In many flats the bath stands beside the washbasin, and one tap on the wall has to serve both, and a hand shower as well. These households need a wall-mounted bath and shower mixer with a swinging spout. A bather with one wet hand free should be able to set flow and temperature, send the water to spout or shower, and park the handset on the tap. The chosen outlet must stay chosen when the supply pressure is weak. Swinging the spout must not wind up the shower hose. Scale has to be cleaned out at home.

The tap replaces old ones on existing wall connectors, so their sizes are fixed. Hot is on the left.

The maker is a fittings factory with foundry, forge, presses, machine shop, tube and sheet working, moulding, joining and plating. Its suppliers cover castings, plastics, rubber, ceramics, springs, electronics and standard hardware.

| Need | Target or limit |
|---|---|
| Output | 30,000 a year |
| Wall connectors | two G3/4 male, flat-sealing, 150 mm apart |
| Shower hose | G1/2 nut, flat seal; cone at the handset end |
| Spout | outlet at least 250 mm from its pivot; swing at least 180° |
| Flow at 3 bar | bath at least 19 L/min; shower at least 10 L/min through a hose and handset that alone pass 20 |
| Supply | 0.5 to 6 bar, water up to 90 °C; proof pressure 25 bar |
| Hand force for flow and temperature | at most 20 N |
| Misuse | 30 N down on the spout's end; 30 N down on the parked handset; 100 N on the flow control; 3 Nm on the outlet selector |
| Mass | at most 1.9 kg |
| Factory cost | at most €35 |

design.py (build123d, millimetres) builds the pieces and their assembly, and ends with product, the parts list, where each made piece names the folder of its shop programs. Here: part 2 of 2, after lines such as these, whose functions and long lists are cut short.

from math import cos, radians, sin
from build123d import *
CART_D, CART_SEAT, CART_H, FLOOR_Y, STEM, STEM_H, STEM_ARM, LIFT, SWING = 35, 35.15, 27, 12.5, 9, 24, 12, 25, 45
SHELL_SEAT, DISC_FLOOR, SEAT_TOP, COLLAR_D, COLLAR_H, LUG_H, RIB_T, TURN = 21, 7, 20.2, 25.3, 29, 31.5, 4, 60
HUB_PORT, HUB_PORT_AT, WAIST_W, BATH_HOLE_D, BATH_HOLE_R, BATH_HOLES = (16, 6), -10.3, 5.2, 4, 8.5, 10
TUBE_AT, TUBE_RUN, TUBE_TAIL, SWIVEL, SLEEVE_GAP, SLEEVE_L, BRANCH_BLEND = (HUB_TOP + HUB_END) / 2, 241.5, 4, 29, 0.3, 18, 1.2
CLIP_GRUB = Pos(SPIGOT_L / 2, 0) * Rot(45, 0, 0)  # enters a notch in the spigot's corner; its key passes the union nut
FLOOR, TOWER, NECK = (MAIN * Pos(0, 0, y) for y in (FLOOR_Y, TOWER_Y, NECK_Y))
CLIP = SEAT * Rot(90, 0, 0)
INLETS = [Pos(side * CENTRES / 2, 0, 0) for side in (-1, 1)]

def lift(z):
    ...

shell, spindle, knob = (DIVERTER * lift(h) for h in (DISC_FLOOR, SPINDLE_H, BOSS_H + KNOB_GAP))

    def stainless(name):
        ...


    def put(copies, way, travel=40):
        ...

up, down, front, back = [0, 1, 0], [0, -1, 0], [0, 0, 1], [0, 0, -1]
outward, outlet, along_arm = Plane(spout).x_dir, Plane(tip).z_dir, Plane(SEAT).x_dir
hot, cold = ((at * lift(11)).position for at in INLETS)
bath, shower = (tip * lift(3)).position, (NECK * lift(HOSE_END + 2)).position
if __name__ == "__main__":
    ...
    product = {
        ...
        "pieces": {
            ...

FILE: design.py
            "Holder screw": stainless("ISO4026 M4x5"),
            "Knob screw": stainless("ISO7045 M4x8"),
            "Spindle clip": stainless("DIN6799 5"),
            "Diverter pin": stainless("ISO2338 3x8"),
        },
        "bodies": {
            "frame": ["Body-1"],
            "holder": ["Cartridge holder-1"],
            "lever": ["Cartridge stem-1", "Lever-1", "Lever screw-1", "Plug-1"],
            "disc": ["Cartridge disc-1"],
            "knob": ["Spindle-1", "Moving disc-1", "Disc spring-1", "Spindle O-ring-1", "Spindle O-ring-2", "Spindle clip-1", "Knob-1", "Knob screw-1", "Knob cap-1"],
            "spout": ["Hub-1", "Bearing ring-1", "Bearing ring-2", "Spout tube-1", "Tip insert-1", "Aerator washer-1", "Aerator-1", "Aerator sleeve-1"],
            "hot nut": ["Union nut-1"],
            "cold nut": ["Union nut-2"],
        },
        "joins": [["Spout tube-1", "Hub-1", "braze"], ["Tip insert-1", "Spout tube-1", "braze"],  # silver filler, under gas
                  ["Plug-1", "Lever-1", "snap"], ["Knob cap-1", "Knob-1", "snap"], ["Diverter pin-1", "Body-1", "press"],
                  ["Pivot nipple-1", "Body-1", "glue"],  # thread lock against the drag of the spout and the hose nut
                  ["Inlet nipple-1", "Body-1", "glue"], ["Inlet nipple-2", "Body-1", "glue"],  # thread lock against the drag of the union nuts
                  ["Inlet washer-1", "Inlet nipple-1", "press"], ["Inlet washer-2", "Inlet nipple-2", "press"]],  # stretched over the pilot
        "joints": [
            {"name": "swing", "type": "hinge", "on": "frame", "moves": "holder", "at": TOWER.position, "axis": up, "range": [-SWING, SWING],
             "holds_by": ["Cartridge holder-1", "Cartridge housing-1"]},  # friction of the ceramic discs
            {"name": "lift", "type": "hinge", "on": "holder", "moves": "lever", "at": TOWER.position, "axis": [-1, 0, 0], "range": [0, LIFT],
             "holds_by": ["Cartridge stem-1", "Cartridge holder-1"]},  # friction of the ceramic discs
            {"name": "slide", "type": "slide", "on": "holder", "moves": "disc", "at": (FLOOR * lift(16)).position, "axis": front, "range": [0, STEM_ARM * sin(radians(LIFT))]},
            {"name": "divert", "type": "hinge", "on": "frame", "moves": "knob", "at": (spindle * lift(7)).position, "axis": front, "range": [-TURN, TURN],
             "holds_by": ["Spindle O-ring-1", "Diverter shell-1"]},
            {"name": "swivel", "type": "hinge", "on": "frame", "moves": "spout", "at": (NECK * lift(HUB_PORT_AT)).position, "axis": up,
             "holds_by": ["Swivel O-ring-1", "Hub-1"]},  # no stop of its own: the wall ends the swing
            {"name": "hot union", "type": "hinge", "on": "frame", "moves": "hot nut", "at": (INLETS[0] * lift(13)).position, "axis": front},
            {"name": "cold union", "type": "hinge", "on": "frame", "moves": "cold nut", "at": (INLETS[1] * lift(13)).position, "axis": front},
        ],
        "loops": [{"between": ["disc", "lever"], "type": "slot", "at": (TOWER * lift(-STEM_ARM)).position, "axis": [1, 0, 0], "along": up}],
        "stops": [*[{"joint": "swing", "at": a, "between": ["Cartridge holder-1", "Cartridge housing-1"]} for a in (-SWING, SWING)],
                  *[{"joint": "lift", "at": a, "between": ["Cartridge stem-1", "Cartridge holder-1"]} for a in (0, LIFT)],
                  *[{"joint": "divert", "at": a, "between": ["Knob-1", "Body-1"]} for a in (-TURN, TURN)]],
        "order": [  # threaded pieces are screwed in along their way
            {"group": "brazed", "steps": [{"put": ["Hub-1"]}, put("Spout tube-1", outward), put("Tip insert-1", outlet)]},
            *[{"group": f"union {n}", "steps": [{"put": [f"Inlet nipple-{n}"]}, put(f"Union nut-{n}", front), put(f"Inlet O-ring-{n}", front)]} for n in (1, 2)],
            {"put": ["Body-1"]},
            put("@union 1", back), put("@union 2", back), put("Inlet washer-1, Inlet washer-2", back),
            {"group": "diverter", "steps": [{"put": ["Spindle-1"]}, put("Thrust washer-1", front), put("Spindle O-ring-1", front), put("Spindle O-ring-2", front),
                                            put("Diverter shell-1", front), put("Spindle clip-1", [-1, 0, 0]), put("Shell O-ring-1", front),
                                            put("Disc spring-1", back), put("Moving disc-1", back), put("Fixed disc-1", back), put("Diverter gasket-1", back)]},
            put("Diverter pin-1", front), put("@diverter", front), put("Diverter nut-1", front), put("Knob-1", front), put("Knob screw-1", front), put("Knob cap-1", front),
            {"group": "cartridge", "steps": [{"put": ["Cartridge housing-1", "Cartridge disc-1", "Cartridge holder-1", "Cartridge stem-1"]},
                                             put("Port seal-1, Port seal-2, Port seal-3", down)]},
            put("@cartridge", up), put("Lock nut-1", up), put("Dome-1", up),
            {"group": "spout", "steps": [{"put": ["@brazed"]}, put("Bearing ring-1", up)]},
            {"group": "pivot", "steps": [{"put": ["Pivot nipple-1"]}, put("Bearing ring-2", up), put("Swivel O-ring-2", up), put("Swivel O-ring-1", up),
                                         put("Neck O-ring-1", up), put("Stub O-ring-1", up)]},
            put("@spout", down), put("@pivot", down, 55),
            put("Lever-1", up), put("Lever screw-1", front, 20), put("Plug-1", front, 20),
            {"group": "aerator", "steps": [{"put": ["Aerator sleeve-1"]}, put("Aerator-1", -outlet), put("Aerator washer-1", -outlet)]},
            put("@aerator", outlet),
            put("Shower holder-1", along_arm), put("Holder screw-1", Plane(CLIP * CLIP_GRUB).z_dir, 20),
        ],
        "show": [{"move": {"swivel": -SWIVEL, "divert": TURN}, "seconds": 1}, {"move": {"lift": LIFT}, "seconds": 0.8}, {"move": {"swing": -SWING}, "seconds": 0.8},
                 {"move": {"swing": SWING, "swivel": -70}, "seconds": 1.2}, {"move": {"divert": -TURN, "swing": 0}, "seconds": 1.2},
                 {"move": {"lift": 0, "swivel": 0, "divert": 0}, "seconds": 1.2}],
        "carries": [{"on": ["Shower holder-1"], "newtons": 30, "way": down}],
        "stands": False,
        "mounted": ["Inlet nipple-1", "Inlet nipple-2"],  # the union nuts clamp them to the wall connectors
        "spec": {
            "grams": 1655,
            "celsius": [5, 90],  # of the water, and so of the hot arm
            "mates": [["Union nut-1", "G3/4"], ["Union nut-2", "G3/4"], ["Pivot nipple-1", "G1/2"]],
            "loads": [{"in": "Body-1", "bar": 25}, {"on": "Aerator sleeve-1", "newtons": 30, "way": down}, {"joint": "lift", "newtons": 100}, {"joint": "divert", "newton_metres": 3}],
            "flows": [{"of": "water", "bar": 6, "in": start, "out": end, "open": {"lift": LIFT, "swing": swing, "divert": divert}, "shut": {"lift": 0, "swing": swing, "divert": divert}, "bore": 5}
                      for start, swing, end, divert in ((hot, -SWING, bath, TURN), (cold, SWING, shower, -TURN))],
        },
    }
